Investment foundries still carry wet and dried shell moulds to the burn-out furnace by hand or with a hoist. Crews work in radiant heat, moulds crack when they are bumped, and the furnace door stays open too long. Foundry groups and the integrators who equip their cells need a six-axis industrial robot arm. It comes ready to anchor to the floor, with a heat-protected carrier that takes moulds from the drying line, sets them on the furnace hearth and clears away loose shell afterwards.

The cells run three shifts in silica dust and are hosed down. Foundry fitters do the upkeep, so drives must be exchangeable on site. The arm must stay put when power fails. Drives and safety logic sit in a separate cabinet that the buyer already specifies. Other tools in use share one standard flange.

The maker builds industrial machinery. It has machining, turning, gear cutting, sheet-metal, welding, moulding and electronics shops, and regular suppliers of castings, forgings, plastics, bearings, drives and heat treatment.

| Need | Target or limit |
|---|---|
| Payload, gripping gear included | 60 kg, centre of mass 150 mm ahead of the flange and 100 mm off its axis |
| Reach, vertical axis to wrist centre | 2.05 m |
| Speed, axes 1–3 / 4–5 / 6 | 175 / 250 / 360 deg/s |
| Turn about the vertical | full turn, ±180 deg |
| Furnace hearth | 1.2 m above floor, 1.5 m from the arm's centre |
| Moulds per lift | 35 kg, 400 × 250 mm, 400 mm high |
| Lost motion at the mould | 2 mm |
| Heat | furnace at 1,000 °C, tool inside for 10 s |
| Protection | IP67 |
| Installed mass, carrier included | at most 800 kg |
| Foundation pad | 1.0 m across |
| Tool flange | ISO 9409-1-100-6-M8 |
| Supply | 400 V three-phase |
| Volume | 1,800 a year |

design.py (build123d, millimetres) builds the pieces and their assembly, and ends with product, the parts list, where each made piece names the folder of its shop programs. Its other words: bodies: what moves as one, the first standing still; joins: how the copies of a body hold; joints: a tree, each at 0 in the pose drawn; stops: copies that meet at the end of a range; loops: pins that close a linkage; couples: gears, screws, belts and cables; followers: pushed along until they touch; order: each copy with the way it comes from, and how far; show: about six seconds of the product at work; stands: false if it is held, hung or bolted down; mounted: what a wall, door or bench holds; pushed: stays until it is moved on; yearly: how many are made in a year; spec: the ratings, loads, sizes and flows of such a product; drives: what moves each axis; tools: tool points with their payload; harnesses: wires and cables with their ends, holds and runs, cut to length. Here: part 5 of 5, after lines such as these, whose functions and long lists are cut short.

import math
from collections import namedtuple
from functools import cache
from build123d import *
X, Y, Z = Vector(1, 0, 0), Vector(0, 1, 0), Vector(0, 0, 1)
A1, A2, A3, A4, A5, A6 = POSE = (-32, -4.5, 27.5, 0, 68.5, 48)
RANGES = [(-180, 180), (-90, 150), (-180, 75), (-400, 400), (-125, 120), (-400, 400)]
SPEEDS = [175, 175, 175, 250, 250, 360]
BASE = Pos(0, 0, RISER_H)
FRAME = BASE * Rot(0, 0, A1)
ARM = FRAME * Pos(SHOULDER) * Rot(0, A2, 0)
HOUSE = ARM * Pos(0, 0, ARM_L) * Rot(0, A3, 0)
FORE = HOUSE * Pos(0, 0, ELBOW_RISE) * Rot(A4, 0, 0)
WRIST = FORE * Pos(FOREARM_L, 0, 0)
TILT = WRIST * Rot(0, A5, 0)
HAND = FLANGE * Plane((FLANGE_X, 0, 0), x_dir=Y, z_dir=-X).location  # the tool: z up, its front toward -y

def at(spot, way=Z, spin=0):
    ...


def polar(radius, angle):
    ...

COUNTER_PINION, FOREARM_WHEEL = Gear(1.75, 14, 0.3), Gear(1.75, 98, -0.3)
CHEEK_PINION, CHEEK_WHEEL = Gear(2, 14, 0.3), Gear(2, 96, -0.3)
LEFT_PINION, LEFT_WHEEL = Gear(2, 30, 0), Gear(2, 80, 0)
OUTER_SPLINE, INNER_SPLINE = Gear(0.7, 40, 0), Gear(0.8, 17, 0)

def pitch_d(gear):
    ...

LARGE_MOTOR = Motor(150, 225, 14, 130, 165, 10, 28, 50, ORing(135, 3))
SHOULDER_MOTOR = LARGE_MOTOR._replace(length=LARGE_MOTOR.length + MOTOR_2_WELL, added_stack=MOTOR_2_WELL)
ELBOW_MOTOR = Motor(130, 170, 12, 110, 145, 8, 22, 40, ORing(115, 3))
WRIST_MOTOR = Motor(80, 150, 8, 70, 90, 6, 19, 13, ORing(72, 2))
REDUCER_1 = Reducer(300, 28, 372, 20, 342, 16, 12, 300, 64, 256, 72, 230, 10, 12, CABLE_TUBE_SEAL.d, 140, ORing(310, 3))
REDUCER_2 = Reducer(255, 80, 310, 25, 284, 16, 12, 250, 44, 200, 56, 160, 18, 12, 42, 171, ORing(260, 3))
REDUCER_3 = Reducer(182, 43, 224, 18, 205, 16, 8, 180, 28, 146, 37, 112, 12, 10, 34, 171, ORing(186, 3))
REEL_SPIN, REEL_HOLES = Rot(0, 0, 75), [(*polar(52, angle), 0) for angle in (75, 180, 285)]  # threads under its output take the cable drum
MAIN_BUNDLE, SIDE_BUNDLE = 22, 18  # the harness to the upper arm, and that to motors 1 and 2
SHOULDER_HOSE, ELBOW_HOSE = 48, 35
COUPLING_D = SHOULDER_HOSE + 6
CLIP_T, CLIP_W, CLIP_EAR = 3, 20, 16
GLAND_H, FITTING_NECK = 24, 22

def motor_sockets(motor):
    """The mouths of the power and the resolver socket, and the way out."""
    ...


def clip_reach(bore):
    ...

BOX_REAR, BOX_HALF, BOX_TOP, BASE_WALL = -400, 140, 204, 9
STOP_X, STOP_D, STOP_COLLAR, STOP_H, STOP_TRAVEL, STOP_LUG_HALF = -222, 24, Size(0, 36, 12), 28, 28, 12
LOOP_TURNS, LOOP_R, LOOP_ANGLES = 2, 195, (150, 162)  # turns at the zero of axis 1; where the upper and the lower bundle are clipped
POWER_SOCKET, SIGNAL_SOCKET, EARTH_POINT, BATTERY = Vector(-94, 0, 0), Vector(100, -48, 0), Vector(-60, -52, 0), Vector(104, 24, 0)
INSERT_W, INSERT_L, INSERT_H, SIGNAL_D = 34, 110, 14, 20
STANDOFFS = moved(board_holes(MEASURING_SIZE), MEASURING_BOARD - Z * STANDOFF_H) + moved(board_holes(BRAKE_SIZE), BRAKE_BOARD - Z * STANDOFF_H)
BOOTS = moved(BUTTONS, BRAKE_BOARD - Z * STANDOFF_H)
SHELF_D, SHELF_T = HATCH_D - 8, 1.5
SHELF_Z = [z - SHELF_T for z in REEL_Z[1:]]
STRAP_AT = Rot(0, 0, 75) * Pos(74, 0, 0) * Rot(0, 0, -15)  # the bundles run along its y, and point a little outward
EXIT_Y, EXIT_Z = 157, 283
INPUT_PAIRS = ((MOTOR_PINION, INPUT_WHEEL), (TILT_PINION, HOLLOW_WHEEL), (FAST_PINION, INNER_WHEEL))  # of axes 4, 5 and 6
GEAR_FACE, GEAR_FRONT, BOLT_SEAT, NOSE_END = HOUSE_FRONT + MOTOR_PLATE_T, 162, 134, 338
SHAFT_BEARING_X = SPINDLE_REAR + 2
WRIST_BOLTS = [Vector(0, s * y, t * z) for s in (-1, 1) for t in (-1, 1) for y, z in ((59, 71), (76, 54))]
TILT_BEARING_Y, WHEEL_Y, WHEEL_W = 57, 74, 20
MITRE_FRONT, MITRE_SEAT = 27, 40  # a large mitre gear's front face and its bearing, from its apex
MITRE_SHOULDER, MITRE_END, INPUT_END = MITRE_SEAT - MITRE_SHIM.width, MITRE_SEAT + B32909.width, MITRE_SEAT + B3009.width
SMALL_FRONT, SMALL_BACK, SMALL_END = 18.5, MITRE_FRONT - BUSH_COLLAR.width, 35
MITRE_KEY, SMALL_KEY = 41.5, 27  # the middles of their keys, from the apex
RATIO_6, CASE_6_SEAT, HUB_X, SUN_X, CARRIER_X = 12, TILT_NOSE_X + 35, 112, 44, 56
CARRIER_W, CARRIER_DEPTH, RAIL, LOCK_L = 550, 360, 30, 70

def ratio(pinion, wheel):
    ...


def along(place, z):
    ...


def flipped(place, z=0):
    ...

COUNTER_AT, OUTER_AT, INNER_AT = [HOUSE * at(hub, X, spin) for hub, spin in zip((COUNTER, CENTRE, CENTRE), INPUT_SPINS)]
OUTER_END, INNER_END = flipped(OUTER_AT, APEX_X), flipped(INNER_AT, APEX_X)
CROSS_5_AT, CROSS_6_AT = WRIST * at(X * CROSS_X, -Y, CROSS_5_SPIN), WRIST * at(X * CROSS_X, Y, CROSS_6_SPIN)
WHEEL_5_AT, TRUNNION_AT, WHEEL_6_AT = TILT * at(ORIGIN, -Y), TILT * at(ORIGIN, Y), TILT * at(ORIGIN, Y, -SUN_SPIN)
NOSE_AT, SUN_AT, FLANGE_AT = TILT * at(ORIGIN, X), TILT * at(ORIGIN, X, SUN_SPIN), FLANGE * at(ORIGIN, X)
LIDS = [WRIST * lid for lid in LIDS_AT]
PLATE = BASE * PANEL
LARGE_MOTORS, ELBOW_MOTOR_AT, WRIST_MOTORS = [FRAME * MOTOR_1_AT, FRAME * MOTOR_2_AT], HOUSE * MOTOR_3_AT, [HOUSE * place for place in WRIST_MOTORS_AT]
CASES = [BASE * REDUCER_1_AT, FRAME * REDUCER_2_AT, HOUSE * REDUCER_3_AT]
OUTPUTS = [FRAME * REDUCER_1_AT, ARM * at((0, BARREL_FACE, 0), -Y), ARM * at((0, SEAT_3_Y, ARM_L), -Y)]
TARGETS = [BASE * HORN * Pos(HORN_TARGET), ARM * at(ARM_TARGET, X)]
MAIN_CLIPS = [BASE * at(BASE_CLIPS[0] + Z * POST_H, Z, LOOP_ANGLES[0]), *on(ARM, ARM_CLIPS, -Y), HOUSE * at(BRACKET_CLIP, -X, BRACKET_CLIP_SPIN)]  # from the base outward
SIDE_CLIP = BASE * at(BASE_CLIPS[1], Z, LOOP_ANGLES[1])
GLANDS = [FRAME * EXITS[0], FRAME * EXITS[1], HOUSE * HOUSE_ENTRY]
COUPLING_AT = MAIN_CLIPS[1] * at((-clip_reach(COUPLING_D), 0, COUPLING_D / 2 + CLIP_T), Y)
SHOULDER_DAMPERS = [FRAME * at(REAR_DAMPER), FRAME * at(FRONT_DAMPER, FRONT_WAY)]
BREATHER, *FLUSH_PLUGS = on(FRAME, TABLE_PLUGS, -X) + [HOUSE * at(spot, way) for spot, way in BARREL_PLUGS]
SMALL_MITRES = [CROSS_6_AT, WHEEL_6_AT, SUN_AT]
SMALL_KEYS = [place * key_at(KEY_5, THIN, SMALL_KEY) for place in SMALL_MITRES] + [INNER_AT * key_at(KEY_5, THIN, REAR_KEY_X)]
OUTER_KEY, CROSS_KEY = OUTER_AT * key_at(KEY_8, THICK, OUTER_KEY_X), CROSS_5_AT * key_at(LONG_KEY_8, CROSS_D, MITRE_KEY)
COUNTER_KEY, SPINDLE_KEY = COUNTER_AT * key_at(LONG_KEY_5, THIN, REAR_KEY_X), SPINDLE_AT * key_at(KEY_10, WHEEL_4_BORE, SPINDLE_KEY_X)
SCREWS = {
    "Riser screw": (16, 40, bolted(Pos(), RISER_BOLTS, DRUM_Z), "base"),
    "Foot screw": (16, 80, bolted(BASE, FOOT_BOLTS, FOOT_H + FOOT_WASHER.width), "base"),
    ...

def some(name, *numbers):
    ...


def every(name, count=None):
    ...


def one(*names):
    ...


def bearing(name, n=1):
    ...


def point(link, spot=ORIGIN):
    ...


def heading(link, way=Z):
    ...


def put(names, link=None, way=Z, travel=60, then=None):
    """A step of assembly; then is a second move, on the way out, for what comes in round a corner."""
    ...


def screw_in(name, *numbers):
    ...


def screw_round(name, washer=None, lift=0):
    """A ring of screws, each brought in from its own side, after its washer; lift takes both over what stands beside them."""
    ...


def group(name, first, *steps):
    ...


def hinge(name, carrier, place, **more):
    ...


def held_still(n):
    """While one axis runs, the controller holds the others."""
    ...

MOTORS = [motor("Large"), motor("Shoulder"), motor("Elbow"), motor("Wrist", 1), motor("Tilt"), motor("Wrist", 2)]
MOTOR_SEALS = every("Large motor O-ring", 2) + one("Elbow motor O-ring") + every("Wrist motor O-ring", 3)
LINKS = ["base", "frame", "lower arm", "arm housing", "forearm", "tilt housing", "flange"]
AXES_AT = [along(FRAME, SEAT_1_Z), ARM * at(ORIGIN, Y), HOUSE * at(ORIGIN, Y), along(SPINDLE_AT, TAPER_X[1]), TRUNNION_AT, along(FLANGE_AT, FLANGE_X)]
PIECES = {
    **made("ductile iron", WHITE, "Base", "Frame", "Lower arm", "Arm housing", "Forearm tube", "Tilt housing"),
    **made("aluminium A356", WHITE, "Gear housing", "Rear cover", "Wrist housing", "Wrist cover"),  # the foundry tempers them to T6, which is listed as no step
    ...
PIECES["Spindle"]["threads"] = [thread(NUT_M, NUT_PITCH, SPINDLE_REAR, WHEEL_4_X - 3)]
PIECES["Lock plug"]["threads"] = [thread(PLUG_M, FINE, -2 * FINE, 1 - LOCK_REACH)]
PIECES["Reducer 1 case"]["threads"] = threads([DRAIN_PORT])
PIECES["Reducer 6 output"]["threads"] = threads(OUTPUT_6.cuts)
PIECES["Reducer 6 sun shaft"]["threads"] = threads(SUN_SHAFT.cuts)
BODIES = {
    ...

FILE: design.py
    "forearm": [*one("Forearm tube", "Spindle", "Spindle seal", "Bearing spacer", "Taper shim", "Forearm wheel", "Spindle key", "Locknut", "Shaft bearing outer ring", "Outer shaft seal", "Wrist housing", "Wrist dowel", "Pilot sleeve", "Mitre bearing outer ring"),
                *[copy for name in ("Taper bearing inner ring", "Wrist cover", "Eccentric sleeve", "Cross bearing outer ring", "Cover bearing outer ring", "Preload shim", "Tilt bearing outer ring", "Tilt seal") for copy in every(name, 2)],
                *some("Oil plug", 6, 7), *every("Wrist washer", len(WRIST_BOLTS))],
    "tilt housing": [*one("Tilt housing", "Cheek wheel 5", "Trunnion", "Reducer 6 case", "Tilt shim"), *every("Wheel dowel", 2), *every("Tilt bearing inner ring", 2), *every("Trunnion bearing outer ring", 2)],
    "flange": [*one("Tool flange", "Reducer 6 output", "Hub dowel", "Tool dowel", "Shield disc", "Heat shield", "Adapter", "Gripper post", "Stop block", "Knob screw", "Linch pin bolt", "Linch pin ring", "Hanger", "Knob fender", "Grating"),
               *every("Upright", 4), *every("Cross rail", 3), *every("Side rail", 4), *every("Brace", 2)],
    "centre gear": one("Reducer 1 centre gear"),
    **{f"rotor {n}": [parts[1], f"Reducer {n} input gear-1" if n < 4 else f"Pinion {n}-1"] for n, parts in enumerate(MOTORS, 1)},
    "countershaft": [*one("Countershaft", "Input wheel", "Countershaft key", "Roller bearing inner ring"), "Small bearing inner ring-2"],
    "outer shaft": [*one("Outer shaft", "Hollow input wheel", "Shaft bearing inner ring", "Large key"), *every("Inner shaft seal", 2)],
    "inner shaft": [*one("Inner shaft", "Inner input wheel", "Small bearing inner ring", "Thrust washer"), "Small key-4"],
    "input mitre 5": one("Large input mitre", "Mitre shim", "Mitre bearing inner ring", "Flanged bush"),
    "input mitre 6": one("Small input mitre"),
    "cross shaft 5": [*one("Cross shaft 5", "Large mitre gear", "Mitre key", "Cross spacer", "Cross bearing inner ring", "Cover bearing inner ring"), "Mitre shim-2"],
    "cross shaft 6": [*one("Cross shaft 6", "Small mitre gear", "Small key", "Small shim"), "Cross bearing inner ring-2", "Cover bearing inner ring-2"],
    "wheel 6": ["Cheek wheel 6-1", "End washer-1", "Small key-2", "Small shim-2", *every("Trunnion bearing inner ring", 2)],
    "output mitre 6": ["Small mitre gear-2"],
    "sun shaft": ["Reducer 6 sun shaft-1", "Small mitre gear-3", "End washer-2", "Small key-3", "Small shim-3"],
}
for screw_name, (_, _, screw_places, owners) in SCREWS.items():
    for screw_copy, owner in zip(every(screw_name), [owners] * len(screw_places) if isinstance(owners, str) else owners):
        BODIES[owner].append(screw_copy)

# Each bearing with the housing and the shaft that it is pressed into and on.
SEATED = [
    (bearing("Roller"), "Eccentric bush-1", "Countershaft-1"),
    (bearing("Taper", 1), "Gear housing-1", "Spindle-1"), (bearing("Taper", 2), "Gear housing-1", "Spindle-1"), (bearing("Mitre"), "Wrist housing-1", "Large input mitre-1"),
    (bearing("Cross", 1), "Eccentric sleeve-1", "Large mitre gear-1"), (bearing("Cross", 2), "Eccentric sleeve-2", "Cross shaft 6-1"),
    (bearing("Cover", 1), "Wrist cover-1", "Cross shaft 5-1"), (bearing("Cover", 2), "Wrist cover-2", "Cross shaft 6-1"),
    (bearing("Tilt", 1), "Wrist housing-1", "Cheek wheel 5-1"), (bearing("Tilt", 2), "Wrist housing-1", "Trunnion-1"),
]
# These are pressed on their shafts only, which takes 0.009 of their clearance, and bonded in their housings.
HALF_SEATED = [
    (bearing("Small", 1), "Motor plate-1", "Inner shaft-1"), (bearing("Small", 2), "Motor plate-1", "Countershaft-1"),
    (bearing("Trunnion", 1), "Trunnion-1", "Cheek wheel 6-1"), (bearing("Trunnion", 2), "Trunnion-1", "Cheek wheel 6-1"),
]
PRESSED = [  # the small dowels are m6 in H7, a light fit, and are drawn at their nominal size
    *[pair for rings, housing, shaft in SEATED for pair in zip(rings, (housing, shaft))],
    *[(rings[1], shaft) for rings, housing, shaft in HALF_SEATED],
    *[BODIES[f"rotor {n}"] for n in range(1, 7)],  # shrink fits, which put no force through the motors' bearings
    one("Shaft bearing outer ring", "Spindle"), one("Cable tube seal", "Reducer 1 output"), one("Outer shaft seal", "Forearm tube"), one("Spindle seal", "Spindle"),
    *[pair for n in (1, 2) for pair in ((f"Inner shaft seal-{n}", "Outer shaft-1"), (f"Damper pin-{n}", "Arm housing-1"), (f"Elbow damper-{n}", f"Damper pin-{n}"), (f"Wheel dowel-{n}", "Cheek wheel 5-1"), (f"Bracket dowel-{n}", "Base-1"))],
    one("Cable tube", "Frame"), one("Cable liner", "Cable tube"), one("Drain grommet", "Base"), one("Blanking cap", "Hose bracket"),
    one("Tube seal", "Gear housing"), one("Flanged bush", "Large input mitre"), one("Hub dowel", "Tool flange"), one("Tool dowel", "Tool flange"),
    one("Input wheel", "Countershaft"), one("Inner input wheel", "Inner shaft"), one("Hollow input wheel", "Outer shaft"), one("Forearm wheel", "Spindle"),
    one("Large mitre gear", "Cross shaft 5"), one("Small mitre gear", "Cross shaft 6"),
    one("Linch pin bolt", "Knob screw"), one("Linch pin ring", "Linch pin bolt"),  # held by the ring's spring, and drawn out by hand
    *[(name, "Motor plate-1") for name in every("Plate dowel", 2)], *[(name, "Connector plate-1") for name in every("Button boot", len(BOOTS))],
    *[(name, "Wrist housing-1") for name in every("Tilt seal", 2) + one("Wrist dowel")],
]
GLUED = [  # retaining compound; on the eccentric sleeves it cures after the play is set
    one("Shaft bearing inner ring", "Outer shaft"), *[(rings[0], housing) for rings, housing, shaft in HALF_SEATED], *[(name, "Wrist housing-1") for name in every("Eccentric sleeve", 2)],
]
# MAG fillets on the riser, TIG on the stainless tool.
WELDED = [
    one("Riser flange", "Riser drum"), one("Riser drum", "Riser top"), *[(name, "Riser top-1") for name in every("Riser pad", 3)],
    one("Adapter", "Gripper post"), one("Knob fender", "Hanger"), *[(rail, other) for rail in every("Cross rail", 2) for other in ("Hanger-1", "Upright-1", "Upright-2")],
    *[("Cross rail-3", other) for other in ("Upright-3", "Upright-4", "Grating-1")], ("Cross rail-2", "Grating-1"),
    *[(f"Side rail-{n + k}", other) for n in (1, 2) for k in (0, 2) for other in (f"Upright-{n}", f"Upright-{n + 2}", f"Brace-{n}")],
]

# The ranges are those of the bare robot; with this tool and riser the controller narrows axes 2, 3, 5 and 6
JOINTS = [
    *[hinge(f"axis {n + 1}", LINKS[n], AXES_AT[n], moves=LINKS[n + 1], range=[limit - POSE[n] for limit in RANGES[n]], after=held_still(n)) for n in range(6)],
    # The frame's lug pushes the pin to either end of its slot, so that axis 1 has a whole turn.
    {"name": "stop pin", "type": "slide", "on": "base", "moves": "stop pin", "at": point(BASE, (STOP_X, 0, BOX_TOP)), "axis": [0, 1, 0], "range": [-STOP_TRAVEL, STOP_TRAVEL]},
    hinge("centre gear", "frame", along(OUTPUTS[0], REDUCER_1.out_z)),
    *[hinge(f"rotor {n}", "frame" if n < 3 else "arm housing", place) for n, place in enumerate([*LARGE_MOTORS, ELBOW_MOTOR_AT, *WRIST_MOTORS], 1)],
    hinge("countershaft", "arm housing", along(COUNTER_AT, GEAR_FACE)),
    hinge("outer shaft", "arm housing", along(OUTER_AT, SHAFT_BEARING_X)),  # its bearings sit in the forearm; its turn is counted from the housing, which carries its pinion
    hinge("inner shaft", "arm housing", along(INNER_AT, GEAR_FACE)),
    hinge("input mitre 5", "forearm", flipped(OUTER_END, MITRE_SEAT)),
    hinge("input mitre 6", "forearm", flipped(INNER_END, SMALL_BACK)),
    hinge("cross shaft 5", "forearm", flipped(CROSS_5_AT, MITRE_SEAT)),
    hinge("cross shaft 6", "forearm", along(CROSS_6_AT, MITRE_SEAT)),
    hinge("wheel 6", "forearm", along(WHEEL_6_AT, WHEEL_Y)),  # its bearings sit in the trunnion; its turn is counted from the forearm, which carries its pinion
    hinge("output mitre 6", "tilt housing", along(WHEEL_6_AT, MITRE_SEAT)),
    hinge("sun shaft", "tilt housing", along(SUN_AT, SUN_X)),
]
# Two splines and a key carry a drive past a wrist axis, so that motor 5 turns with axis 4, and motor 6 with axes 4 and 5.
KEYED = [(["outer shaft", "input mitre 5"], OUTER_END * at((pitch_d(OUTER_SPLINE) / 2, 0, MITRE_END), X)), (["inner shaft", "input mitre 6"], INNER_END * at((pitch_d(INNER_SPLINE) / 2, 0, SMALL_KEY), X)),
         (["wheel 6", "output mitre 6"], SMALL_KEYS[1])]
CENTRE_RATIO = 5  # input gear to centre gear of reducer 1


def couple(follows, drive, turns, follower, driver, **more):
    return {"follows": follows, "drive": drive, "ratio": turns, "between": [follower, driver], **more}


def spur(follows, drive, pair, *names):
    return couple(follows, drive, -ratio(*pair), *one(*names))


COUPLES = [
    couple("centre gear", "axis 1", -REDUCER_1.ratio / CENTRE_RATIO, *one("Reducer 1 centre gear", "Reducer 1 output"), unit=True),
    couple("rotor 1", "centre gear", -CENTRE_RATIO, *one("Reducer 1 input gear", "Reducer 1 centre gear"), unit=True),
    couple("rotor 2", "axis 2", -REDUCER_2.ratio, *one("Reducer 2 input gear", "Reducer 2 output"), unit=True),
    couple("rotor 3", "axis 3", REDUCER_3.ratio, *one("Reducer 3 input gear", "Reducer 3 output"), unit=True),
    spur("countershaft", "axis 4", (COUNTER_PINION, FOREARM_WHEEL), "Countershaft", "Forearm wheel"),
    spur("rotor 4", "countershaft", INPUT_PAIRS[0], "Pinion 4", "Input wheel"),
    spur("cross shaft 5", "axis 5", (CHEEK_PINION, CHEEK_WHEEL), "Cross shaft 5", "Cheek wheel 5"),
    couple("input mitre 5", "cross shaft 5", -1, *one("Large input mitre", "Large mitre gear")),
    spur("rotor 5", "outer shaft", INPUT_PAIRS[1], "Pinion 5", "Hollow input wheel"),
    couple("sun shaft", "axis 6", RATIO_6, *one("Reducer 6 sun shaft", "Reducer 6 output"), unit=True),
    couple("output mitre 6", "sun shaft", -1, *some("Small mitre gear", 2, 3)),
    spur("cross shaft 6", "wheel 6", (LEFT_PINION, LEFT_WHEEL), "Cross shaft 6", "Cheek wheel 6"),
    couple("input mitre 6", "cross shaft 6", 1, *one("Small input mitre", "Small mitre gear")),
    spur("rotor 6", "inner shaft", INPUT_PAIRS[2], "Pinion 6", "Inner input wheel"),
]
# Rated and peak torque at each axis: at most the motor's times the ratio, less 12% in a reducer and 9% in the wrist's gears.
TORQUES = [(1650, 3000), (4200, 7400), (1500, 3400), (205, 520), (200, 500), (105, 260)]
# Motor 6 turns with axis 4 as well as with axis 5
DRIVES = [{"joint": f"axis {n + 1}", "by": MOTORS[n][:2], "rated": TORQUES[n][0], "peak": TORQUES[n][1], "speed": SPEEDS[n], "brake": True, **({"with": f"axis {n}"} if n > 3 else {})} for n in range(6)]


def fit_mitre(n):
    place = SMALL_MITRES[n - 1]
    return [put(f"Small shim-{n}", place, -Z), put(f"Small key-{n}", SMALL_KEYS[n - 1], Z, 10, heading(place, -Z * 40)), put(f"Small mitre gear-{n}", place, -Z)]


# The robot is built on a stand that leaves the hatch under its base open.
ROBOT_STEPS = [
    # axis 1
    *[group(f"reducer {n}", one(f"Reducer {n} case", f"Reducer {n} output", *more), put(f"Case {n} O-ring-1", place, -Z, 80)) for n, place, more in zip((1, 2, 3), CASES, (["Reducer 1 centre gear"], [], []))],
    group("frame", "Frame-1", put("Cable tube-1", FRAME, -Z)),
    put("Base-1"), put("@reducer 1", BASE, Z, 120), screw_in("Case 1 screw"), put("Output 1 O-ring-1", BASE),
    put("Stop pin-1", BASE), put("Stop keeper-1", BASE), screw_in("Keeper screw"), put("@frame", BASE, Z, 160), screw_in("Frame screw"), put("Cable tube seal-1", BASE, -Z, 110),
    put("Cable liner-1", BASE, -Z, 240), put("Drain elbow-1", BASE, -Z, 110), put("Drain grommet-1", BASE, Y), put("Drain pipe-1", BASE, Y, 110), put("Oil plug-8", BASE, Y, 20),
    put(every("Bracket dowel", 2), BASE, Z, 20), put("Calibration bracket-1", BASE), screw_in("Calibration bracket screw"), put("Calibration cover-1", TARGETS[0]), screw_in("Calibration cover screw", 1),
    *[group(f"motor {n}", MOTORS[n - 1], put(BODIES[f"rotor {n}"][1], place), put(MOTOR_SEALS[n - 1], place, Z, 130)) for n, place in enumerate([*LARGE_MOTORS, ELBOW_MOTOR_AT, *WRIST_MOTORS], 1)],
    put("@motor 1", FRAME, Z, 140), screw_in("Large motor screw", 1, 2, 3, 4), put(one("Breather", "Flush plug"), FRAME, -X, 20),
    # axis 2
    put("@reducer 2", FRAME, -Y, 200), screw_in("Case 2 screw"),
    put("@motor 2", FRAME, Y, 130), screw_in("Large motor screw", 5, 6, 7, 8), put(some("Oil plug", 1, 2, 3), FRAME, Y, 20),
    *[put(name, place, Z, 15) for name, place in zip(every("Shoulder damper", 2), SHOULDER_DAMPERS)],
    put("Lower arm-1", ARM, -Y), screw_in("Shoulder screw"), put("Calibration cover-2", TARGETS[1]), screw_in("Calibration cover screw", 2),
    # axis 3
    group("elbow", "Arm housing-1", put("@reducer 3", HOUSE, -Y), screw_in("Case 3 screw"), put(every("Damper pin", 2), HOUSE, -Y), put(every("Elbow damper", 2), HOUSE, -Y),
          put("Flush plug-2", FLUSH_PLUGS[1]), put("Flush plug-3", FLUSH_PLUGS[2]), put("@motor 3", HOUSE, Y, 320), screw_in("Elbow motor screw")),
    put("@elbow", HOUSE, Y), screw_in("Elbow screw"),
    # tubular shaft unit; here and in the wrist, faces that hold oil in or water out meet on flange sealant, which is listed as no join
    group("spindle", "Forearm tube-1", put("Spindle-1", FORE, -X), screw_in("Spindle screw"), put(bearing("Taper", 2), FORE, -X, 130), put("Bearing spacer-1", FORE, -X, 110), put("Taper shim-1", FORE, -X, 80),
          put("Spindle seal-1", FORE, -X), put(bearing("Shaft"), FORE, -X)),
    # The countershaft gets its wheel, its ball bearing and the roller bearing's inner ring under the bench press, and slides in last, without force.
    group("eccentric bush", "Eccentric bush-1", put("Roller bearing outer ring-1", FORE, -X)),
    group("countershaft", "Countershaft-1", put("Countershaft key-1", COUNTER_KEY), put("Input wheel-1", FORE, -X), put(bearing("Small", 2), FORE, -X), put("Roller bearing inner ring-1", FORE, X)),
    group("inner shaft", "Inner shaft-1", put("Thrust washer-1", FORE, -X), put("Small key-4", SMALL_KEYS[3]), put("Inner input wheel-1", FORE, -X), put(bearing("Small", 1), FORE, -X)),
    group("tubular shaft", "Gear housing-1", put("Tube seal-1", FORE, X), put("@spindle", FORE, X, 190), put(bearing("Taper", 1), FORE, -X, 130), put("@eccentric bush", FORE, -X, 120),
          put("Spindle key-1", SPINDLE_KEY, Z, 12, heading(FORE, -X * 100)), put("Forearm wheel-1", FORE, -X, 100), put("Locknut-1", FORE, -X, 80),
          put("Outer shaft-1", FORE, X, 600), put("Outer shaft seal-1", FORE, X, 120), put("Large key-1", OUTER_KEY, Z, 10, heading(FORE, -X * 80)), put("Hollow input wheel-1", FORE, -X, 70), put("@inner shaft", FORE, -X, 740),
          put("Inner shaft seal-2", FORE, X), put("Inner shaft seal-1", FORE, X), put("@countershaft", FORE, -X, 120), put("Motor plate-1", FORE, -X), put(every("Plate dowel", 2), FORE, -X), screw_in("Motor plate screw"),
          put("Sealing ring-1", HOUSE, Y, 70), put("Lock plug-1", HOUSE, Y, 70), *[put(f"@motor {n}", FORE, -X, 70) for n in (4, 5, 6)], screw_in("Wrist motor screw"), put([*some("Oil plug", 4, 5), "Breather-2"], FORE, X, 20)),
    put("@tubular shaft", HOUSE, X, 180), *screw_round("Gear housing screw", "Gear housing washer", 32),
    # wrist
    group("input mitres", "Large input mitre-1", put("Mitre shim-1", OUTER_END), put(bearing("Mitre"), OUTER_END), put("Flanged bush-1", OUTER_END, -Z), put("Small input mitre-1", OUTER_END, -Z)),
    *[group(f"sleeve {n}", f"Eccentric sleeve-{n}", put(bearing("Cross", n), lid, Z, 70)) for n, lid in enumerate(LIDS, 1)],
    group("mitre 5", "Large mitre gear-1", put("Mitre shim-2", CROSS_5_AT), put("@sleeve 1", CROSS_5_AT)),
    group("cross shaft 5", "Cross shaft 5-1", put("Cross spacer-1", CROSS_5_AT, -Z), put("Mitre key-1", CROSS_KEY), put("@mitre 5", CROSS_5_AT, -Z, 80)),
    group("cross shaft 6", "Cross shaft 6-1", put("@sleeve 2", CROSS_6_AT, -Z, 90), *fit_mitre(1)),
    group("trunnion", "Trunnion-1", put(bearing("Tilt", 2), WHEEL_6_AT, -Z), put(bearing("Trunnion", 2), WHEEL_6_AT)),
    group("wheel 6", "Cheek wheel 6-1", put("@trunnion", WHEEL_6_AT, -Z), put(bearing("Trunnion", 1), WHEEL_6_AT, -Z), *fit_mitre(2), put("End washer-1", WHEEL_6_AT, -Z), screw_in("Mitre screw", 1)),
    group("wheel 5", "Cheek wheel 5-1", put("Tilt shim-1", WHEEL_5_AT, -Z), put(bearing("Tilt", 1), WHEEL_5_AT, -Z), put(every("Wheel dowel", 2), WHEEL_5_AT, -Z)),
    group("reducer 6", one("Reducer 6 case", "Reducer 6 output", "Reducer 6 sun shaft"), *fit_mitre(3), put("End washer-2", SUN_AT, -Z), screw_in("Mitre screw", 2)),
    group("tool flange", "Tool flange-1", put("Hub dowel-1", NOSE_AT, -Z), put("Tool dowel-1", NOSE_AT)),
    group("wrist", "Wrist housing-1", put("Tilt seal-1", LIDS[0]), put("Tilt seal-2", LIDS[1]), put("@cross shaft 6", LIDS[1], Z, 90), put("@input mitres", WRIST, -X, 130), put("Pilot sleeve-1", WRIST, -X, 90), put(every("Sleeve screw"), WRIST, -X),
          put("Wrist dowel-1", WRIST, -X), put("@cross shaft 5", LIDS[0], Z, 90), put("Tilt housing-1", TILT, X, 180),
          put("@wheel 5", LIDS[0], Z, 80), screw_in("Wheel screw"), put("@wheel 6", LIDS[1], Z, 100), screw_in("Trunnion screw"),
          put("@reducer 6", NOSE_AT, Z, 110), screw_in("Case 6 screw"), put("@tool flange", NOSE_AT), screw_in("Hub screw"),
          put(bearing("Cover", 1), LIDS[0]), put("Preload shim-1", LIDS[0]), put("Wrist cover-1", LIDS[0]), screw_in("Right cover screw"),
          put(bearing("Cover", 2), LIDS[1]), put("Preload shim-2", LIDS[1]), put("Wrist cover-2", LIDS[1]), screw_in("Left cover screw"), put(some("Oil plug", 6, 7), LIDS[0])),
    put("@wrist", WRIST, X, 130), *screw_round("Wrist screw", "Wrist washer"),
    # harnesses, which come with their plugs, conduits and glands on, and covers
    *[put(name, BASE, -Z, 110) for name in (*some("Drum ring", 1, 2), "Drum shelf-1", "Drum ring-3", "Drum shelf-2")], screw_in("Drum screw"),
    put("Conduit fitting-1", GLANDS[0]), screw_in("Gland screw", 1, 2), put("Branch gland-1", GLANDS[1]), screw_in("Gland screw", 3, 4), put("Harness gland-1", GLANDS[2]), screw_in("Gland screw", 5, 6),
    *[put(name, BASE, Z, lift, heading(BASE, (BOX_REAR, -60, 0))) for name, lift in (("Clip post-1", 24), ("Branch clip-1", 14), ("Clip screw-6", 24), ("Harness clip-1", 5), ("Clip screw-1", 12))],
    group("coupling", "Conduit coupling-1", put("Shoulder hose clip-1", COUPLING_AT, -Z)), put("@coupling", ARM, -Y), put(every("Elbow hose clip", 2), ARM, -Y),
    screw_in("Clip screw", 2, 3, 4), group("bracket", "Hose bracket-1", put("Elbow hose clip-3", MAIN_CLIPS[4]), screw_in("Clip screw", 5), screw_in("User screw"), put("Blanking cap-1", HOUSE, X)),
    put("@bracket", HOUSE, -Z, 120), put(every("Hose bracket screw"), HOUSE, -Z, 19, heading(HOUSE, Y * 240)),
    group("connector plate", "Connector plate-1", put(one("Power socket", "Signal socket"), PLATE, -Z), screw_in("Power socket screw"), screw_in("Signal socket screw"), screw_in("Earth screw"),
          put(every("Button boot", len(BOOTS)), PLATE, -Z), put(every("Standoff", len(STANDOFFS)), PLATE), put(one("Measuring board", "Brake board", "Battery"), PLATE), screw_in("Board screw")),
    put("Plate gasket-1", PLATE, -Z), put("@connector plate", PLATE, -Z), screw_in("Plate screw"), put("Hood-1", BASE, -X, 130), screw_in("Hood screw"),
    put("Side gasket-1", HOUSE, Y), put("Side cover-1", HOUSE, Y), screw_in("Side cover screw"), put("Rear cover-1", HOUSE, -X), screw_in("Rear cover screw"),  # the rear cover on a bead of sealant
    put("Bottom gasket-1", BASE, -Z), put("Bottom cover-1", BASE, -Z), screw_in("Bottom screw"),
]
ORDER = [
    put("Floor ring-1"),
    group("riser", "Riser flange-1", put("Riser drum-1", BASE), put("Riser top-1", BASE), put(every("Riser pad", 3), BASE)),
    put("@riser", BASE), *screw_round("Riser screw"), put(every("Guide sleeve", 2), BASE),
    *[step for step in ROBOT_STEPS if "group" in step],
    {"group": "robot", "steps": [step for step in ROBOT_STEPS if "put" in step]},
    put("@robot", BASE), *[put(name, BASE, Z, 10) for name in every("Foot washer", 6)], *screw_round("Foot screw"),
    # tool
    group("gripper", "Adapter-1", put("Gripper post-1", HAND, -Z)),
    group("carrier", "Hanger-1", put("Knob fender-1", HAND, -X), put(every("Cross rail", 2), HAND, -Y), put("Upright-1", HAND, -X), put("Upright-2", HAND, X), put(every("Side rail", 4), HAND, -Y),
          put(some("Upright", 3, 4), HAND, -Y), put("Cross rail-3", HAND, -Y), put("Brace-1", HAND, -X), put("Brace-2", HAND, X), put("Grating-1", HAND, Z, 20, heading(HAND, -Y * CARRIER_DEPTH))),
    group("shield", "Shield disc-1", put("Heat shield-1", HAND, -Z, 170), screw_in("Shield screw")),
    put("@shield", HAND, -Z, 180), put("@gripper", HAND, -Z), put(every("Tool screw"), HAND, -Z, 360), put("Stop block-1", HAND, -Y), screw_in("Block screw"),
    put("@carrier", HAND, -Z, 230), put("Knob screw-1", HAND, -X, 80), put("Linch pin bolt-1", HAND, Z, 40), put("Linch pin ring-1", HAND, X, 40),
]

# ---------------------------------------------------------------- wiring
# Supply, from the controller's cabinet, which has the mains switch and the fuses:
#   six servo drives, 400 V: power socket; motor 1 takes 11 A on 2.5 mm2, motor 2 22.4 A on 4 mm2 in XLPE, motor 3 8 A on 1.5 mm2, motors 4 to 6 2.8 A on 0.75 mm2
#   brakes, 24 V 3.3 A: power socket, brake board (fuse, relay, and a transistor, a 27 V clamp and a button for each brake), two wires beside each motor's phases
#   measuring, 24 V 0.3 A, and RS-422: signal socket, measuring board, four twisted pairs to each resolver and thermistor, in a screen that the board earths
#   earth: power socket to the earth screw on the connector plate, and a wire to each motor's case
#   turn counters, 3.6 V 0.2 mA: the battery, which pulses the resolvers while the cabinet is off
# The stop buttons and the gate switch act in the cabinet and cut the drives. One channel (FEED) drops the relay in the brakes' plus, the other (RELEASE) the
# transistors in their returns; either lets the springs close them. Before each start the cabinet tries each channel alone and reads WATCH.
# The buttons are live only while the service key is turned.
LOWER_AXES, UPPER_AXES = (1, 2), (3, 4, 5, 6)
RESOLVER_PLUGS = {"J1": LOWER_AXES, "J2": UPPER_AXES[:2], "J5": UPPER_AXES[2:]}
PHASES = {"U": "brown", "V": "black", "W": "grey", "PE": "green-yellow"}
MOTOR_MM2, MOTOR_AMPS, BRAKE_AMPS = (2.5, 4, 1.5, 0.75, 0.75, 0.75), (11, 22.4, 8, 2.8, 2.8, 2.8), (0.8, 0.8, 0.6, 0.35, 0.35, 0.35)
MOTOR_WIRES = ("flex", "XLPE flex", "flex", "flex", "flex", "flex")
SERIAL_NETS, BRAKE_SUPPLY_NETS = ["+24V", "GND", "IN+", "IN-", "OUT+", "OUT-"], ["BRAKE_24V", "GND", "RELEASE", "BUTTON_24V", "FEED", "WATCH"]
CORE_COLOURS = ("red", "blue", "white", "brown", "green", "yellow", "grey", "pink", "screen")
PIN_PITCH = 6


def resolver_nets(n):
    return ["EXC_A" if n % 2 else "EXC_B", "GND", f"SIN{n}+", f"SIN{n}-", f"COS{n}+", f"COS{n}-", f"PTC{n}", "GND", "EARTH"]


def brake_nets(n):
    return ["BRAKE+", f"BRAKE{n}"]


def wire_end(copy, by, place, **more):
    return {"on": copy, "by": by, "at": point(place), "out": heading(place), "row": heading(place, X), **more}


def board_end(board, ref):
    return {"board": f"{board} board-1", "ref": ref, "keyed": "by a coding rib"}


def housed_last(ends):
    """On the bench, glands and conduits are threaded on from these ends before their housings go on."""
    return {name: end | {"fitted_in_place": True} for name, end in ends.items()}


def insert_end(v, rows):
    """A module of the power socket's insert, with three contacts in each row."""
    module = PLATE * Pos(POWER_SOCKET + Vector(0, v, INSERT_H))
    pins = {str(3 * j + k + 1): point(module, ((k - 1) * PIN_PITCH, (j - (rows - 1) / 2) * PIN_PITCH, 0)) for j in range(rows) for k in range(3)}
    return wire_end("Power socket-1", "spring", module, pins=pins)


def header_end(v, plug, mm2):
    """A 600 V header on the back of the power socket."""
    return wire_end("Power socket-1", plug, PLATE * at(POWER_SOCKET + Vector(0, v, INSERT_H), Z, 90), mm2=mm2)


def motor_ends(n, size, place, leave):
    mouths, way = motor_sockets(size)
    plugs = (f"power {n}", "M23 6" if n in LOWER_AXES else "M17 6"), (f"resolver {n}", "M12 12")
    return {name: wire_end(MOTORS[n - 1][0], plug, place * at(mouth, way), exit=leave, row=list(Vector(heading(place, way)).cross(Vector(leave))), keyed="by the length of its branch") for (name, plug), mouth in zip(plugs, mouths)}


def clip_hold(copy, place, bore=MAIN_BUNDLE):
    return {"by": copy, "after": copy, "at": point(place, (-clip_reach(bore), 0, bore / 2 + CLIP_T)), "along": heading(place, Y)}


def gland_hold(copy, place):
    return {"by": copy, "after": copy, "at": point(place, Z * GLAND_H / 2), "along": heading(place)}


def breakout(link, spot, way):
    return {"at": point(link, spot), "along": heading(link, way)}


def sleeved(*via):
    return {"via": list(via), "cover": "sleeve"}


def jacketed(*via):
    """In a thick jacket; outside the castings, moulded boots seal it to the plugs and at the breakout."""
    return {"via": list(via), "cover": "shrink"}


def tail(plug, length, *loop):
    """A branch to the connector plate, whose loop lets the plate be drawn 150 off the base."""
    return {"via": [plug, length, *[point(BASE, spot) for spot in loop], "box"], "cover": "ties"}


def motor_leads(axes):
    wires, cables = [], []
    for j, n in enumerate(axes):
        wires += [[net if net == "PE" else f"{net}{n}", f"drives.{4 * j + k}", f"power {n}.{k}", f"{MOTOR_MM2[n - 1]} mm2 {MOTOR_WIRES[n - 1]} 600 V {colour}", MOTOR_AMPS[n - 1] * (net != "PE")] for k, (net, colour) in enumerate(PHASES.items(), 1)]
        wires += [[net, f"brakes.{2 * j + k}", f"power {n}.{4 + k}", f"0.34 mm2 flex 600 V {CORE_COLOURS[k - 1]}", BRAKE_AMPS[n - 1]] for k, net in enumerate(brake_nets(n), 1)]
        plug, pair = next(item for item in RESOLVER_PLUGS.items() if n in item[1])
        cores = [[net, str(len(CORE_COLOURS) * pair.index(n) + k), str(k), CORE_COLOURS[k - 1], 0.05] for k, net in enumerate(resolver_nets(n), 1)]
        cables.append({"kind": "4x2x0.14 screened robot cable", "from": plug, "to": f"resolver {n}", "cores": cores})
    return {"wires": wires, "cables": cables}


def plate_lead(name, start, finish, way, nets, size, amps, colours=CORE_COLOURS, **more):
    """A short lead between two parts of the connector plate."""
    wires = [[net, f"from.{k}", f"to.{k}", f"{size} {colour}", amps] for k, (net, colour) in enumerate(zip(nets, colours), 1)]
    return {"name": name, "after": "Board screw-1", "ends": {"from": start, "to": finish}, "runs": [{"via": ["from", *way, "to"], **more}], "wires": wires}


LOOP_Z = [z + SHELF_T + bundle / 2 for z, bundle in zip(SHELF_Z, (MAIN_BUNDLE, SIDE_BUNDLE))]


def strap(shelf):
    place = FRAME * REEL_SPIN * STRAP_AT
    return {"tie": f"Drum shelf-{shelf + 1}", "after": f"Drum ring-{shelf + 2}", "at": point(place, Z * LOOP_Z[shelf]), "along": heading(place, Y)}


def spiral(shelf, steps=16):
    """From a clip in the base inward to the drum."""
    start, inner, outer = LOOP_ANGLES[shelf], STRAP_AT.position.length + 5, LOOP_R - 35
    sweep = 360 * LOOP_TURNS - A1 + start - LOOP_ANGLES[0]
    return [point(BASE, (*polar(outer + (inner - outer) * k / steps, start - sweep * k / steps), LOOP_Z[shelf])) for k in range(1, steps)]


def up_the_liner(shelf, corner, x, y, out):
    """From the strap in through the drum's opening, and up to the gland on the side out."""
    z = LOOP_Z[shelf]
    return [*[point(FRAME * REEL_SPIN, spot) for spot in ((44, 46, z), (*corner, z), (x, y, 115), (x, y, 235))], point(FRAME, (0, 70 * out, EXIT_Z))]


# Both harnesses are built and tested on the bench. A cord draws their plugs through the ports one after another.
# Each spiral is strapped and coiled on its shelf below the hatch, and goes in with it; then the glands are screwed down and the clips are closed.
UPPER_HARNESS = {
    "name": "Upper arm harness", "after": "Wrist screw-8", **motor_leads(UPPER_AXES),
    "ends": {**housed_last({"drives": header_end(34, "Mini-Fit 2x8", 1.5), "brakes": board_end("Brake", "J3"), "J2": board_end("Measuring", "J2"), "J5": board_end("Measuring", "J5")}),
             **motor_ends(3, ELBOW_MOTOR, ELBOW_MOTOR_AT, heading(HOUSE, Y)),
             **{name: plug for n, place in enumerate(WRIST_MOTORS, 4) for name, plug in motor_ends(n, WRIST_MOTOR, place, heading(HOUSE, -Z)).items()}},
    "holds": {
        "box": breakout(BASE, (-262, -10, 72), X), "base": clip_hold("Harness clip-1", MAIN_CLIPS[0]), "drum": strap(0), "frame": gland_hold("Conduit fitting-1", along(GLANDS[0], FITTING_NECK)),
        "arm foot": clip_hold("Conduit coupling-1", MAIN_CLIPS[1], COUPLING_D), "arm middle": clip_hold("Elbow hose clip-1", MAIN_CLIPS[2], ELBOW_HOSE),
        "arm head": clip_hold("Elbow hose clip-2", MAIN_CLIPS[3], ELBOW_HOSE), "bracket": clip_hold("Elbow hose clip-3", MAIN_CLIPS[4], ELBOW_HOSE),
        "housing": gland_hold("Harness gland-1", along(GLANDS[2], FITTING_NECK)), "elbow": breakout(HOUSE, (40, 148, -6), -X), "wrist motors": breakout(HOUSE, (-86, 90, 95), Z - Y),
    },
    "runs": [
        tail("drives", 330, (-300, -100, 165), (-262, -85, 125), (-300, -55, 70)), tail("brakes", 300, (-310, -10, 135), (-255, -15, 130), (-285, -22, 80)),
        tail("J2", 310, (-315, -45, 165), (-255, -55, 145), (-295, -35, 80)), tail("J5", 310, (-315, -5, 165), (-255, -20, 150), (-295, -20, 80)),
        ["box", 150, "base"], jacketed("base", 1550, *spiral(0), "drum"), sleeved("drum", 455, *up_the_liner(0, (30, 16), -13, 5, -1), "frame"),
        {"via": ["frame", 545, point(FRAME, (5, -275, 315)), point(FRAME, (80, -295, 480)), "arm foot"], "cover": "grey conduit 36"},
        {"via": ["arm foot", 349, "arm middle", 240, "arm head"], "cover": "conduit 26"},
        {"via": ["arm head", 590, point(ARM, (0, -295, 900)), point(ARM, (80, -240, 980)), point(HOUSE, (200, -150, 95)), "bracket"], "cover": "conduit 26"},
        {"via": ["bracket", 276, point(HOUSE, (229, 30, 8)), point(HOUSE, (205, 120, -8)), "housing"], "cover": "conduit 26"},
        ["housing", 96, "elbow"], sleeved("elbow", 150, "power 3"), ["elbow", 130, "resolver 3"], sleeved("elbow", 220, point(HOUSE, (-70, 140, 20)), "wrist motors"),
        *[sleeved("wrist motors", length, f"power {n}") for n, length in ((4, 160), (5, 180), (6, 185))],
        *[["wrist motors", length, f"resolver {n}"] for n, length in ((4, 175), (5, 185), (6, 220))],
    ],
}
LOWER_HARNESS = {
    "name": "Frame harness", "after": "Drum ring-3", **motor_leads(LOWER_AXES),
    "ends": {**housed_last({"drives": header_end(-4, "Powerpole 2x4", 4), "brakes": board_end("Brake", "J2"), "J1": board_end("Measuring", "J1")}),
             **motor_ends(1, LARGE_MOTOR, LARGE_MOTORS[0], heading(FRAME, -Z)), **motor_ends(2, SHOULDER_MOTOR, LARGE_MOTORS[1], heading(FRAME, -Y))},
    "holds": {"box": breakout(BASE, (-250, 14, 50), X), "base": clip_hold("Branch clip-1", SIDE_CLIP, SIDE_BUNDLE), "drum": strap(1),
              "frame": gland_hold("Branch gland-1", GLANDS[1]), "motors": breakout(FRAME, (-20, 225, 360), Z)},
    "runs": [
        tail("drives", 330, (-320, -70, 112), (-300, 20, 135), (-310, 60, 90)), tail("brakes", 300, (-320, 80, 110), (-265, 95, 90), (-290, 45, 55)),
        tail("J1", 310, (-315, 60, 165), (-255, 55, 145), (-295, 30, 80)), ["box", 88, "base"],
        jacketed("base", 1600, *spiral(1), "drum"), sleeved("drum", 470, *up_the_liner(1, (38, 2), 8, -17, 1), "frame"),
        jacketed("frame", 115, "motors"), jacketed("motors", 225, "power 1"), jacketed("motors", 180, "power 2"), ["motors", 245, "resolver 1"], ["motors", 220, "resolver 2"],
    ],
}

HARNESSES = [
    UPPER_HARNESS, LOWER_HARNESS,
    plate_lead("Signal lead", wire_end("Signal socket-1", "solder", PLATE * Pos(SIGNAL_SOCKET + Z * 6), pitch=2.5), board_end("Measuring", "J3"), [90], SERIAL_NETS, "0.25 mm2", 0.3, cover="twisted"),
    plate_lead("Battery lead", wire_end("Battery-1", "lead", PLATE * Pos(BATTERY + Vector(0, 20, 20)), pitch=2.5), board_end("Measuring", "J4"), [65], ["BATTERY", "GND"], "0.25 mm2", 0.01, cover="twisted"),
    plate_lead("Brake supply lead", insert_end(-32, 2), board_end("Brake", "J1"), [100], BRAKE_SUPPLY_NETS, "0.75 mm2 flex", sum(BRAKE_AMPS)),
    plate_lead("Earth lead", insert_end(-48, 1), wire_end("Earth screw-1", "ring M5", PLATE * at(EARTH_POINT, Y), row=heading(PLATE)), [150, point(PLATE, (-65, -10, 35))], ["PE"], f"{max(MOTOR_MM2)} mm2 flex", 0, [PHASES["PE"]]),
]

SHOW = [((0, -15, -15, 0, 30, 0), 1), ((100, -10, -5, 0, 15, -48), 1.2), ((100, 50, -45, 0, -5, -48), 1), ((30, 0, -40, 0, 40, -48), 1),
        ((-85, 25, -45, 60, -30, 70), 1.6), ((0, 0, 0, 0, 0, 0), 1.4)]
ROBOT_KG, RISER_KG, TOOL_KG = 435, 195, 16

product = {
    "name": "Six-axis foundry robot, 60 kg, 2.05 m",
    "yearly": 1800,
    "pieces": PIECES,
    "bodies": BODIES,
    "joins": [[*pair, kind] for kind, pairs in (("press", PRESSED), ("glue", GLUED), ("weld", WELDED), ("clamp", [one("Shoulder hose clip", "Conduit coupling")])) for pair in pairs],
    "joints": JOINTS,
    "couples": COUPLES,
    "loops": [{"between": pair, "at": point(key), "axis": heading(key, X)} for pair, key in KEYED],
    "stops": [{"joint": "stop pin", "at": limit, "between": one("Stop pin", "Stop keeper")} for limit in (-STOP_TRAVEL, STOP_TRAVEL)],
    "followers": [{"joint": "stop pin", "between": one("Stop pin", "Frame"), "pushed": True}],
    "drives": DRIVES,
    "tools": [{"on": "Tool flange-1", "at": point(HAND), "payload_kg": 60}],
    "harnesses": HARNESSES,
    "order": ORDER,
    "show": [{"move": {f"axis {n}": angle for n, angle in enumerate(angles, 1)}, "seconds": seconds} for angles, seconds in SHOW],
    "stands": False,
    "mounted": one("Floor ring"),  # on twelve M16 anchors, which belong to the foundation
    "spec": {"grams": 1000 * (ROBOT_KG + RISER_KG + TOOL_KG), "volts": 400, "ip": 67, "mates": [["Tool flange-1", "PCD 100"]]},
}
